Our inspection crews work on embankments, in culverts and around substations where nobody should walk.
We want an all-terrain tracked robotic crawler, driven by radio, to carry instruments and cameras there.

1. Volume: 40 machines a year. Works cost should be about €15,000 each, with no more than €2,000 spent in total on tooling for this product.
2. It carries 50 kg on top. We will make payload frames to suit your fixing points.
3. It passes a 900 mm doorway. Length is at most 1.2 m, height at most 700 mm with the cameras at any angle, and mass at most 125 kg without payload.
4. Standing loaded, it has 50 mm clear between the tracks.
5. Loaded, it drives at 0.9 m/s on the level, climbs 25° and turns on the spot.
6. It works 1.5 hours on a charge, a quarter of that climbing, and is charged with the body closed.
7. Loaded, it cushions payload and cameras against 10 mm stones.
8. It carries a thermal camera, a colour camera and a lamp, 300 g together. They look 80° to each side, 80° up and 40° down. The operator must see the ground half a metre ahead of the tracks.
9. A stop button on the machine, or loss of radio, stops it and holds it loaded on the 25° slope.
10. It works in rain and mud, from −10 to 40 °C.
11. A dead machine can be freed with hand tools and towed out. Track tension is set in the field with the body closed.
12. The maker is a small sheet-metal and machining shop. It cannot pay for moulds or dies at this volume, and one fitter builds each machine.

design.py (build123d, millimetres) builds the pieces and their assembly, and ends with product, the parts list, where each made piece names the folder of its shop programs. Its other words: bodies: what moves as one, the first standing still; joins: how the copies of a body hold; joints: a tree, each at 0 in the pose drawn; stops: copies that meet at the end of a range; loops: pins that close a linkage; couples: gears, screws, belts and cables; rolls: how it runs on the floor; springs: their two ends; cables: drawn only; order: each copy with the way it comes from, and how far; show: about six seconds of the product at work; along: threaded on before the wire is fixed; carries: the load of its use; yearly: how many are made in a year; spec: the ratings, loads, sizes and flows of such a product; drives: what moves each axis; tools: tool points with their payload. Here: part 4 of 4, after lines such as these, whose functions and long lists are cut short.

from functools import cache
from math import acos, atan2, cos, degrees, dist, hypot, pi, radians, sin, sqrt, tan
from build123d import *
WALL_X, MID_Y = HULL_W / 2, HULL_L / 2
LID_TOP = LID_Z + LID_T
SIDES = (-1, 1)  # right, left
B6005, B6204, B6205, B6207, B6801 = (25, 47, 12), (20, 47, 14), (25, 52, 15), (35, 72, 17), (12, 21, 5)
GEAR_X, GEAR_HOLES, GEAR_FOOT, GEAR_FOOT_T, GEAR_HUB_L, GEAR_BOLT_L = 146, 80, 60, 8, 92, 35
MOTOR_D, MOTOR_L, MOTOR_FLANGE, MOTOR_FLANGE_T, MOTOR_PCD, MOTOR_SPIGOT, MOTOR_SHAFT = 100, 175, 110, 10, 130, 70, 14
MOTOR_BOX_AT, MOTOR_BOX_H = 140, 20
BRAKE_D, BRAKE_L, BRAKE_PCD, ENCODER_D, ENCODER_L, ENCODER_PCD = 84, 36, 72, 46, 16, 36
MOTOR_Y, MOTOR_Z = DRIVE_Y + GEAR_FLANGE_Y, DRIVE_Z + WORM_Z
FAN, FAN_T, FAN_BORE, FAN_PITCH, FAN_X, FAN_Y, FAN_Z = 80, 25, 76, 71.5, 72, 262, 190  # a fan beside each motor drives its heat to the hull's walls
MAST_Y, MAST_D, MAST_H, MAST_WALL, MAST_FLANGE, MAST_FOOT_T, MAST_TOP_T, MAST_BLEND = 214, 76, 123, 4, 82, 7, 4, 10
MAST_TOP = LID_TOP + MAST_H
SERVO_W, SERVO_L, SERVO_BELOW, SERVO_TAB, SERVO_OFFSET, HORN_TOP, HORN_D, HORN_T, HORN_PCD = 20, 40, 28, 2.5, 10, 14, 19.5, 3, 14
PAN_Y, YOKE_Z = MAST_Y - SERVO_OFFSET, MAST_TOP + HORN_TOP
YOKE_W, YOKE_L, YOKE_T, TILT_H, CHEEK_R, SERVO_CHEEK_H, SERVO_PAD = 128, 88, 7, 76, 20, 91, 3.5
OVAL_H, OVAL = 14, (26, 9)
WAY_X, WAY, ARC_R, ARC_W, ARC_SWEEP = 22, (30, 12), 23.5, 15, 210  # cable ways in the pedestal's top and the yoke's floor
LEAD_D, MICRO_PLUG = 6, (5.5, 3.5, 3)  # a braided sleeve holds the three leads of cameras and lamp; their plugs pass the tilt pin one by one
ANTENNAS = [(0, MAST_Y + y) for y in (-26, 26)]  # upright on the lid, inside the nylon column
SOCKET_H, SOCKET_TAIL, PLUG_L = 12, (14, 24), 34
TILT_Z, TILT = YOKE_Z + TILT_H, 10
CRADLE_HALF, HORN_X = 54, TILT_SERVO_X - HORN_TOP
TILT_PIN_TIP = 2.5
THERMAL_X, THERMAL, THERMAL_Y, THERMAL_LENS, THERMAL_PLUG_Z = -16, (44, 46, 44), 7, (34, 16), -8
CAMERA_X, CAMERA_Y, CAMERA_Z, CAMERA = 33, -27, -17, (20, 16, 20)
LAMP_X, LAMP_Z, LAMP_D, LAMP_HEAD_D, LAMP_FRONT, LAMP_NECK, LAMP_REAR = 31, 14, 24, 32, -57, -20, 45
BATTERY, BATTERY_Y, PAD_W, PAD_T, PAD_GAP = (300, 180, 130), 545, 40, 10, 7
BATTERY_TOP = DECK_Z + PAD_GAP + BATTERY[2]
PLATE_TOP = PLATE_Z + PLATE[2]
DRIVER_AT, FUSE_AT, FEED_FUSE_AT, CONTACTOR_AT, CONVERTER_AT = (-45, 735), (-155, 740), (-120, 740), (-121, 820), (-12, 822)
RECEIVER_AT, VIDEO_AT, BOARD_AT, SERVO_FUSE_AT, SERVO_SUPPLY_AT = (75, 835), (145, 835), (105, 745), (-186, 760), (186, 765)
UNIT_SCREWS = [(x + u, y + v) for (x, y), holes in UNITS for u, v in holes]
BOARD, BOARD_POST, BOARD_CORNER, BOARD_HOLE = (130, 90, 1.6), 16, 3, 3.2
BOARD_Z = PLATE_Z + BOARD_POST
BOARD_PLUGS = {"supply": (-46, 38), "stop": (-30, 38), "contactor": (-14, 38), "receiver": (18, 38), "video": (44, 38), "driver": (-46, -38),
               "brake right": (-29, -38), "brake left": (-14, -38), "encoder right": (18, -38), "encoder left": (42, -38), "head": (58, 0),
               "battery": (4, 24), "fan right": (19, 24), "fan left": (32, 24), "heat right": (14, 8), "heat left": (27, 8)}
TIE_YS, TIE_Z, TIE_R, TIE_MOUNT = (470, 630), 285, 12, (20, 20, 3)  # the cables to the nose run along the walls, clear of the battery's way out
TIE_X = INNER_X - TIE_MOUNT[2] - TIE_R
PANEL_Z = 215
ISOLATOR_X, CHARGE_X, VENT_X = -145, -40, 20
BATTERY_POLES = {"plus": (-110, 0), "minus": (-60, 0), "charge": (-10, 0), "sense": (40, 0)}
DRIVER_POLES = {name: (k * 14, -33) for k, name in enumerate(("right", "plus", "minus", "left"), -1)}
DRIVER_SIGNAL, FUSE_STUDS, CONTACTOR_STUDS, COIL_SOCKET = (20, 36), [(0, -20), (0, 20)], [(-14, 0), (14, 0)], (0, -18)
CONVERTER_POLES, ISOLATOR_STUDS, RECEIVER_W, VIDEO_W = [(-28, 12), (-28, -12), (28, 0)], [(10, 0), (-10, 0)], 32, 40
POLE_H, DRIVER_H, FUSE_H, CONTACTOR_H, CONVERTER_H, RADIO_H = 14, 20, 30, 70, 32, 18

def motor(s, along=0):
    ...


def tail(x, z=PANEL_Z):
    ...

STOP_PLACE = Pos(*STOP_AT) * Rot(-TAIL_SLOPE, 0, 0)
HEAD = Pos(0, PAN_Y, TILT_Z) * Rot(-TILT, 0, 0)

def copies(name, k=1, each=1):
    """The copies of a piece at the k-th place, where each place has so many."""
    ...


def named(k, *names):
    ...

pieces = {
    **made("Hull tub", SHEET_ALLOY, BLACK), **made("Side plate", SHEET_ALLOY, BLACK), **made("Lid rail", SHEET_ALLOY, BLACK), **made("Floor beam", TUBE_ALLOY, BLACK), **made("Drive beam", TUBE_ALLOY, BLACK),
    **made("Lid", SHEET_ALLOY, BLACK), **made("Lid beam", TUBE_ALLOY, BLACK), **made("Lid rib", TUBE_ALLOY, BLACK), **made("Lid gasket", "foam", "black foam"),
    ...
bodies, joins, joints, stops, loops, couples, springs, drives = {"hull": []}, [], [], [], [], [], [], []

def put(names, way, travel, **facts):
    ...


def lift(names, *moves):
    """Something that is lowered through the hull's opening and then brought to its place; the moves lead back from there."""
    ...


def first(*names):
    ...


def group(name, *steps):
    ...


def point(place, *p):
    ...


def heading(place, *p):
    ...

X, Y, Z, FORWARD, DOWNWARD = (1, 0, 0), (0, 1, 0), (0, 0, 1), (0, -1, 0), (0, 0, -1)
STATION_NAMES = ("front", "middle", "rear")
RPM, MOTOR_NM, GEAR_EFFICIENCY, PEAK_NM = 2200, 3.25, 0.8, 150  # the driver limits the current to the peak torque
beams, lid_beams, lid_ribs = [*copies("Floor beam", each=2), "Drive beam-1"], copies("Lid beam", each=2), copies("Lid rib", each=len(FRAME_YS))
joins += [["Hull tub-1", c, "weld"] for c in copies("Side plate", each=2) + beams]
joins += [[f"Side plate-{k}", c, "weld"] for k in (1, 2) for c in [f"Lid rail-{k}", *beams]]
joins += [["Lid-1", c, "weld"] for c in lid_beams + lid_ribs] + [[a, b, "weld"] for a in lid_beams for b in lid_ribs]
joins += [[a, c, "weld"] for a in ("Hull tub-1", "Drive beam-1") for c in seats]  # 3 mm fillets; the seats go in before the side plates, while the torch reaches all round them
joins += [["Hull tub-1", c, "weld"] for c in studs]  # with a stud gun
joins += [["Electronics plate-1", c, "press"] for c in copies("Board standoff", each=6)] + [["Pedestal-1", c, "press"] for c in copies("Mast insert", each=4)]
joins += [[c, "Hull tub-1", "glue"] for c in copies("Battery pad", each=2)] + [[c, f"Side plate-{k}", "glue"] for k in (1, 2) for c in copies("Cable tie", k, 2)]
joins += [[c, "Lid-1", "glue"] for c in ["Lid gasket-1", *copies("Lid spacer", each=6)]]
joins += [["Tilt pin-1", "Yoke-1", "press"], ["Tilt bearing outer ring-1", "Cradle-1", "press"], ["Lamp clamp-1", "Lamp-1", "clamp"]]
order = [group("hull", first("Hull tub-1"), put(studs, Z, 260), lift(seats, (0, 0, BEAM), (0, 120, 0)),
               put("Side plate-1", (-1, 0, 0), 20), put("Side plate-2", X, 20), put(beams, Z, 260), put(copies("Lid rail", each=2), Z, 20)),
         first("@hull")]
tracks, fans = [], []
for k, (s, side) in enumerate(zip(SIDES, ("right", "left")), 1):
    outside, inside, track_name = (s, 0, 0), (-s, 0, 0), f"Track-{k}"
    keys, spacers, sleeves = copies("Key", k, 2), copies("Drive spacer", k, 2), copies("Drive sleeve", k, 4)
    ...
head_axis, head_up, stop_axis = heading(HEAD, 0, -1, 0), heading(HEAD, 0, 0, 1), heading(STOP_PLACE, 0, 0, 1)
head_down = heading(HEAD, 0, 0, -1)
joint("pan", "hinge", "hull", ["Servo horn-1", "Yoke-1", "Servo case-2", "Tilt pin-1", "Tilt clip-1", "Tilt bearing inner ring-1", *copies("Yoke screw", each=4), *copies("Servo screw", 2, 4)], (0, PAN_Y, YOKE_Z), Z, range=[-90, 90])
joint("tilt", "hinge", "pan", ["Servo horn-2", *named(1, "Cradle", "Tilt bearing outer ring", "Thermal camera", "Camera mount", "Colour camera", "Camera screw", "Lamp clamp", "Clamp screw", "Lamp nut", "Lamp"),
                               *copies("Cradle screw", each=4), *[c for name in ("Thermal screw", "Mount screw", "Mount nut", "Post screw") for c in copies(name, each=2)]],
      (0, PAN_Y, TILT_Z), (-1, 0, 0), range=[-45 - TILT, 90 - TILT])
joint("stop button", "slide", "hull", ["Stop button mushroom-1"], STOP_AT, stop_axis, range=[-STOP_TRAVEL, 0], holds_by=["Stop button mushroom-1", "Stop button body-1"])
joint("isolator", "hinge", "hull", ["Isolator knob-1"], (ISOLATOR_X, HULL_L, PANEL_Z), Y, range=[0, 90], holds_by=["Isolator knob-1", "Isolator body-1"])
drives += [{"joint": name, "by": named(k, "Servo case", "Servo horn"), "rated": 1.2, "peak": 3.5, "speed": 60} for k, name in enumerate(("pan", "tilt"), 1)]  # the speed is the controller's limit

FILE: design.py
order += tracks + fans + [
    put(["Stop button body-1", "Stop button mushroom-1"], stop_axis, 45), lift("Stop button nut-1", heading(STOP_PLACE, 0, 0, -50), (0, -60, 0)),
    put(["Isolator body-1", "Isolator knob-1"], Y, 55), put(["Charge socket-1", "Vent-1"], Y, 30),
    lift(["Isolator nut-1", "Socket nut-1", "Vent nut-1"], (0, -150, 0)),
    group("electronics", first("Electronics plate-1"), put(copies("Board standoff", each=6), DOWNWARD, 20),
          put(named(1, "Motor driver", "Main fuse", "Feed fuse", "Servo fuse", "Contactor", "Converter", "Servo supply", "Receiver", "Video transmitter", "Control board"), Z, 20),
          put(copies("Unit screw", each=len(UNIT_SCREWS)) + copies("Board screw", each=6), Z, 15)),
    put("@electronics", Z, 260), put(copies("Plate screw", each=4), Z, 15), *[lift(copies("Cable tie", k, 2), (-40 * s, 0, 0)) for k, s in enumerate(SIDES, 1)],
    put(copies("Battery pad", each=2), Z, 260), put("Battery-1", Z, 260), put(copies("Battery strap", each=2), Z, 260), put(copies("Strap washer", each=8), Z, 20), put(copies("Strap nut", each=8), Z, 20),
    group("camera mount", first("Camera mount-1"), put(copies("Mount screw", each=2), head_up, 40), put("Colour camera-1", head_up, 30), put("Camera screw-1", (-1, 0, 0), 20)),
    group("lamp", first("Lamp clamp-1"), put("Lamp-1", head_axis, 70), put("Clamp screw-1", head_up, 20), put("Lamp nut-1", head_down, 10)),
    group("mast", first("Pedestal-1"), put(copies("Mast insert", each=4), DOWNWARD, 10), put(["Servo case-1", "Servo horn-1"], Z, 35), put(copies("Servo screw", 1, 4), Z, 15),
          put("Yoke-1", Z, 10), put(copies("Yoke screw", each=4), Z, 15), put("Cradle-1", Z, 80),
          put(["Servo case-2", "Servo horn-2"], X, 20), put(copies("Servo screw", 2, 4), X, 15), put(copies("Cradle screw", each=4), (-1, 0, 0), 15),
          put("Tilt pin-1", (-1, 0, 0), 20), put(["Tilt bearing inner ring-1", "Tilt bearing outer ring-1"], X, 10), put("Tilt clip-1", X, 5),
          {"put": ["@camera mount"], "path": [heading(HEAD, 0, 0, 13), heading(HEAD, 0, -70, 0)]}, put(copies("Mount nut", each=2), head_down, 10),
          put("@lamp", head_up, 70), put(copies("Post screw", each=2), head_down, 14), put("Thermal camera-1", head_up, 70), put(copies("Thermal screw", each=2), head_down, 12)),
    group("lid weldment", first("Lid-1"), put(lid_beams, DOWNWARD, 10), put(lid_ribs, DOWNWARD, 30)),
    group("lid", first("@lid weldment"), put("Lid gasket-1", DOWNWARD, 30), put(copies("Lid spacer", each=6), DOWNWARD, 10),
          put(["Mast socket-1", *copies("Antenna", each=2)], Z, 30), put(["Socket nut-2", *copies("Antenna nut", each=2)], DOWNWARD, 25),
          put("@mast", Z, 35), put(copies("Mast washer", each=4), DOWNWARD, 10), put(copies("Mast screw", each=4), DOWNWARD, 12), put("Mast plug-1", DOWNWARD, 15)),
    put("@lid", Z, 55), put(copies("Lid washer", each=6), Z, 10), put(copies("Lid screw", each=6), Z, 20),
]

def cable(d, finish, *way):
    """A cable along a line of corners, each rounded at four diameters. A name among them is the body that carries those after it; a number is the next corner's radius."""
    corners, body, radius, through = [], "hull", 4 * d, []
    for item in way:
        if isinstance(item, str):
            body = item
        elif isinstance(item, (int, float)):
            radius = item
        else:
            corners.append((body, Vector(*item), radius))
            radius = 4 * d
    legs = [(b[1] - a[1]).normalized() for a, b in zip(corners, corners[1:])]
    for (body, knee, radius), a, b in zip(corners, legs[:1] + legs, legs + legs[-1:]):
        back = radius * tan(radians(a.get_angle(b)) / 2)
        for at, along in ((knee - a * back, a), (knee + b * back, b)):
            if not through or dist(through[-1][1], list(at)) > 1:
                through.append([body, list(at), list(along)])
    return {"d": d, "finish": finish, "through": through}


def arch(d, finish, a, b, z, *between):
    """Up from terminal a, across at height z and down to terminal b."""
    return cable(d, finish, a, (*a[:2], z), *[(*p, z) for p in between], (*b[:2], z), b)


def terminal(unit, pole, height):
    return unit[0] + pole[0], unit[1] + pole[1], PLATE_TOP + height


RED, RUBBER, GREY = "red rubber", "black rubber", "grey rubber"
plug = {name: (BOARD_AT[0] + x, BOARD_AT[1] + y, BOARD_Z + BOARD[2]) for name, (x, y) in BOARD_PLUGS.items()}
pack = {name: (x, BATTERY_Y + y, BATTERY_TOP + POLE_H) for name, (x, y) in BATTERY_POLES.items()}
pole = {name: terminal(DRIVER_AT, p, DRIVER_H) for name, p in DRIVER_POLES.items()}
fuse_in, fuse_out = [terminal(FUSE_AT, p, FUSE_H) for p in FUSE_STUDS]
feed_fuse_out, feed_fuse_in = [terminal(FEED_FUSE_AT, p, FUSE_H) for p in FUSE_STUDS]
contact_in, contact_out = [terminal(CONTACTOR_AT, p, CONTACTOR_H) for p in CONTACTOR_STUDS]
feed_plus, feed_minus, feed_out = [terminal(CONVERTER_AT, p, CONVERTER_H) for p in CONVERTER_POLES]
isolator_in, isolator_out = [point(tail(ISOLATOR_X), x, y, -50) for x, y in ISOLATOR_STUDS]
servo_fuse_out, servo_fuse_in = [terminal(SERVO_FUSE_AT, p, FUSE_H) for p in FUSE_STUDS]
servo_in, servo_out = [terminal(SERVO_SUPPLY_AT, p, FUSE_H) for p in FUSE_STUDS]
SOCKET_TOP, PLUG_END, WAY_Z, LOOP_R = LID_TOP + SOCKET_H, LID_TOP - SOCKET_TAIL[0] - PLUG_L, YOKE_Z + OVAL_H, (TILT_H - OVAL_H) / 2
LOOP_X, PIN_TIP = -YOKE_W / 2 - 51, B6801[2] + TILT_PIN_TIP - CRADLE_HALF
on_head = lambda *points: [point(HEAD, *p) for p in points]
beside = lambda p, x=0, y=0, z=0: (p[0] + x, p[1] + y, p[2] + z)
along_wall = lambda s, x, z, *ys: [(s * (TIE_X + x), y, TIE_Z + z) for y in ys]
hanging = lambda end, y, z: [(end[0], y, z), (*end[:2], z), end]  # a loop behind the fans lets the lid be lifted until a hand reaches the plugs under it


def bow(x, y, radius):
    """A lead rises from the mast socket, x and y off its middle, in a slack bow. The bow lets the head pan, and lets the mast lie beside its socket while that is screwed into the lid."""
    return [(x, MAST_Y + y, SOCKET_TOP), radius, (x, MAST_Y + y, SOCKET_TOP + 16), radius, (x + 24, MAST_Y + y + 11, SOCKET_TOP + 27), radius, (x + 24, MAST_Y + y + 11, SOCKET_TOP + 58), radius]


# Rails and what hangs on them; the cores of a sheathed cable are drawn as one.
#   48 V, 80 A: battery (BMS) > main fuse > isolator > contactor > motor driver, and back to the battery; 10 mm2.
#       Right and left motor: one channel of the driver each, 19 A rated, 40 A peak; 2 x 6 mm2. The charge socket goes to the pack's BMS; 2 x 1.5 mm2.
#   12 V, 10 A: isolator > feed fuse 5 A > converter > control board J1, fuse F1 7 A for 3.6 A of load; 2 x 1.5 mm2. Video transmitter J11, fans J13 and J14.
#       Head: fuse F2 1.5 A > J10 > mast plug > both cameras, and the lamp through Q3. The video switch U1 sends either camera to the transmitter, as the operator chooses.
#   12 V safe, 2.2 A: J2 > stop button (NC) > contactor coil J3 through Q1, and both brakes J4 and J5 through Q2.
#       Pressing the button, or losing the radio, drops the contactor, which cuts both motors and both servos, and applies the brakes.
#   6 V, 10 A: contactor > servo fuse 5 A > servo supply > mast plug; 2 x 1 mm2. Pan and tilt servo draw 4 A each at their peak; their pulses come through J10.
#   5 V, 0.1 A: the processor module's regulator > receiver J6, the encoders J8 and J9, and the thermistors of the pack (J12, with its voltage) and the motors (J15 and J16).
#       The processor commands the driver through J7; it cuts the current back as a motor nears 120 C or the pack 55 C, and crawls home when the pack runs low.
#   Each kind of lead has its own plug. JST VH: supply 2 pins, stop button 3. Micro-Fit: contactor 2, battery sense 3.
#       JST XH: fans 2, brakes 3, encoders 4, video transmitter 5, head 8. JST PH: thermistors 2, receiver 3, driver 4.
cables = [
    arch(7, RED, pack["plus"], fuse_in, 270),
    cable(7, RED, fuse_out, (*fuse_out[:2], PANEL_Z), isolator_in),
    cable(7, RED, isolator_out, (*contact_in[:2], PANEL_Z), contact_in),
    arch(7, RED, contact_out, pole["plus"], 215),
    arch(7, RUBBER, pole["minus"], pack["minus"], 275),
    cable(5, GREY, point(tail(CHARGE_X), 0, 0, -22), (CHARGE_X, 890, PANEL_Z), (pack["charge"][0], 800, 262), (*pack["charge"][:2], 262), pack["charge"]),
    cable(7, RED, (contact_in[0], contact_in[1] - 5, contact_in[2] - 7), (*feed_fuse_in[:2], contact_in[2] - 7), feed_fuse_in),
    arch(3, RED, feed_fuse_out, feed_plus, 160),
    arch(3, RUBBER, (pole["minus"][0] + 4, pole["minus"][1] + 4, pole["minus"][2]), feed_minus, 170),
    arch(4, RED, feed_out, plug["supply"], 165),
    cable(4, GREY, plug["stop"], (*plug["stop"][:2], point(STOP_PLACE, 0, 0, -80)[2]), point(STOP_PLACE, 0, 0, -80), point(STOP_PLACE, 0, 0, -40)),
    arch(3, GREY, plug["contactor"], terminal(CONTACTOR_AT, COIL_SOCKET, CONTACTOR_H - 8), 192, (65, 802)),
    arch(3, GREY, plug["driver"], terminal(DRIVER_AT, DRIVER_SIGNAL, DRIVER_H), 160),
    cable(7, RED, beside(contact_out, y=5, z=-7), beside(contact_out, y=45, z=-7), (servo_fuse_in[0], contact_out[1] + 45, contact_out[2] - 7), (*servo_fuse_in[:2], contact_out[2] - 7), servo_fuse_in),
    arch(3, RED, servo_fuse_out, beside(servo_in, x=-4), 200, (150, 732)),
    arch(3, RUBBER, beside(pole["minus"], -4, 4), beside(servo_in, x=4), 180, (20, 727), (170, 727)),
    arch(3, GREY, pack["sense"], plug["battery"], 266),
    cable(6, RUBBER, plug["head"], (*plug["head"][:2], 300), *along_wall(1, 4, 5.5, 705, 420), (170, 385, 300), (60, 400, 300), *hanging((3, MAST_Y, PLUG_END), 400, 190)),
    cable(4, RED, servo_out, (*servo_out[:2], 305), (186, 735, 305), *along_wall(1, -2, 8, 690, 435), (170, 405, 303), (55, 415, 303), *hanging((-3, MAST_Y, PLUG_END), 415, 190)),
    cable(2.5, RUBBER, *bow(-2, 5, 10), (2, MAST_Y + 12, SOCKET_TOP + 66), (2, MAST_Y + 12, MAST_TOP - SERVO_BELOW)),
    cable(2.5, RUBBER, *bow(2, -5, 10), (-WAY_X + 1, PAN_Y - 7, SOCKET_TOP + 62), "pan", (-WAY_X + 1, PAN_Y - 7, WAY_Z), (0, PAN_Y - 7, WAY_Z), (50, PAN_Y + WAY_X, WAY_Z), (78, PAN_Y + WAY_X, WAY_Z),
          (90, PAN_Y + 30, TILT_Z - 25), (90, PAN_Y + 30, TILT_Z), (90, PAN_Y + SERVO_L / 2 - SERVO_OFFSET, TILT_Z)),
    cable(LEAD_D, RUBBER, *bow(0, 0, 18.5), 18.5, (-WAY_X, PAN_Y, SOCKET_TOP + 60), "pan", 18.5, (-WAY_X, PAN_Y, WAY_Z), LOOP_R, (LOOP_X, PAN_Y, WAY_Z), LOOP_R, (LOOP_X, PAN_Y, TILT_Z), "tilt", (PIN_TIP, PAN_Y, TILT_Z)),
]
for z, *way in (  # the three leads leave their sleeve at the tilt pin
        (-2, (PIN_TIP + 6.2, 43, THERMAL_PLUG_Z), (THERMAL_X, 43, THERMAL_PLUG_Z), (THERMAL_X, THERMAL_Y + THERMAL[1] / 2 + MICRO_PLUG[2], THERMAL_PLUG_Z)),
        (0, (PIN_TIP + 6.2, 46, -2), (13, 46, CAMERA_Z), (13, 4, CAMERA_Z), (CAMERA_X, 4, CAMERA_Z), (CAMERA_X, CAMERA_Y + CAMERA[1] / 2 + MICRO_PLUG[2], CAMERA_Z)),
        (2, (PIN_TIP + 6.2, 44, 4), (LAMP_X - 25, LAMP_REAR + 13, LAMP_Z), (LAMP_X, LAMP_REAR + 13, LAMP_Z), (LAMP_X, LAMP_REAR + MICRO_PLUG[2], LAMP_Z))):
    cables.append(cable(2, RUBBER, "tilt", *on_head((PIN_TIP, 0, z)), 6.2, *on_head((PIN_TIP + 6.2, 0, z), *way)))
for name, unit, width, at, lane, (y, z) in zip(("receiver", "video"), (RECEIVER_AT, VIDEO_AT), (RECEIVER_W, VIDEO_W), ANTENNAS, ((2, 7.5), (6.5, 4.5)), ((425, 165), (380, 215))):
    aerial = terminal(unit, (0, width / 2 - 6), RADIO_H)
    cables += [arch(3, GREY, plug[name], terminal(unit, (0, 8 - width / 2), RADIO_H), 150),
               cable(2.5, RUBBER, aerial, (*aerial[:2], TIE_Z + lane[1] + 5), *along_wall(-1, *lane, 700 + 2 * lane[0], y + 15), (-170, y, 300), (-60, y, 300), *hanging((*at, LID_TOP - 10), y, z))]
for s, side, high in zip(SIDES, ("right", "left"), (240, 258)):
    box, brake_lead, encoder_lead = point(motor(s), 0, MOTOR_D / 2 + MOTOR_BOX_H / 2, MOTOR_BOX_AT + 22), point(motor(s), -s * BRAKE_D / 2, 0, MOTOR_L + BRAKE_L / 2), point(motor(s), 0, 0, MOTOR_L + BRAKE_L + ENCODER_L)
    a, b, c, d = [plug[f"{name} {side}"] for name in ("brake", "encoder", "heat", "fan")]
    heat_lead, fan_lead = beside(box, x=14 * s, z=-6), (s * (FAN_X - FAN_T / 2), FAN_Y + 25, FAN_Z + FAN / 2)
    cables += [
        cable(9, RUBBER, pole[side], (*pole[side][:2], 185), (s * 150, 672, 200), *along_wall(s, -6.5, 0, 672, 440), (box[0], 380, box[2]), box),
        cable(3.5, GREY, a, (*a[:2], high), (a[0] + s * 20, 690, high), (s * (TIE_X + 8), 700, high), *along_wall(s, 8, -2, 655, 415), (s * 212, brake_lead[1], 275), (s * 212, *brake_lead[1:]), brake_lead),
        cable(3.5, GREY, b, (*b[:2], high - 10), (b[0] + s * 12, 685, high - 10), (s * 185, 686, high - 10), *along_wall(s, 4, -6.5, 687, 440), (s * GEAR_X, 420, MOTOR_Z), encoder_lead),
        cable(3, GREY, c, (*c[:2], high - 20), (s * 185, 705, high - 20), *along_wall(s, -1, -8.5, 660, 455), (heat_lead[0], 370, heat_lead[2]), heat_lead),
        cable(3, GREY, d, (*d[:2], high + 15), (d[0] + s * 15, 755, high + 15), (s * 205, 745, high + 15), *along_wall(s, 1.5, -1.5, 715, 420), (s * 180, 345, 292), (fan_lead[0], 345, 292), (*fan_lead[:2], 270), fan_lead),
    ]


def ride(station):
    return {f"{side} {name} arm": 10 * (name == station) for side in ("right", "left") for name in STATION_NAMES}


product = {
    "name": "All-terrain tracked robotic crawler",
    "yearly": 40,
    "pieces": pieces, "bodies": bodies, "joins": joins, "joints": joints, "stops": stops, "loops": loops, "couples": couples, "springs": springs, "drives": drives,
    "tools": [{"on": "Lid-1", "at": [0, MID_Y, LID_TOP], "payload_kg": 50}, {"on": "Cradle-1", "at": point(HEAD, 0, LAMP_FRONT, 0), "payload_kg": 0.3}],
    "carries": [{"on": ["Lid-1"], "newtons": 500}],
    "cables": cables,
    "order": order,
    "rolls": {"along": FORWARD, "wheels": [["right sprocket", "Guide disc-1"], ["left sprocket", "Guide disc-2"]]},
    "show": [
        {"move": {"roll": 300, **ride("front")}, "seconds": 0.8, "steady": True}, {"move": {"roll": 450, **ride("middle")}, "seconds": 0.4, "steady": True},
        {"move": {"roll": 600, **ride("rear")}, "seconds": 0.4, "steady": True}, {"move": {"roll": 900, **ride(None)}, "seconds": 0.8, "steady": True},
        {"move": {"pan": 60, "tilt": 40}, "seconds": 1.2}, {"move": {"pan": -60, "tilt": -35}, "seconds": 1.6}, {"move": {"pan": 0, "tilt": 0}, "seconds": 1},
    ],
    "spec": {"grams": 100000, "volts": 48, "loads": [{"joint": "right sprocket", "newton_metres": PEAK_NM}]},
}
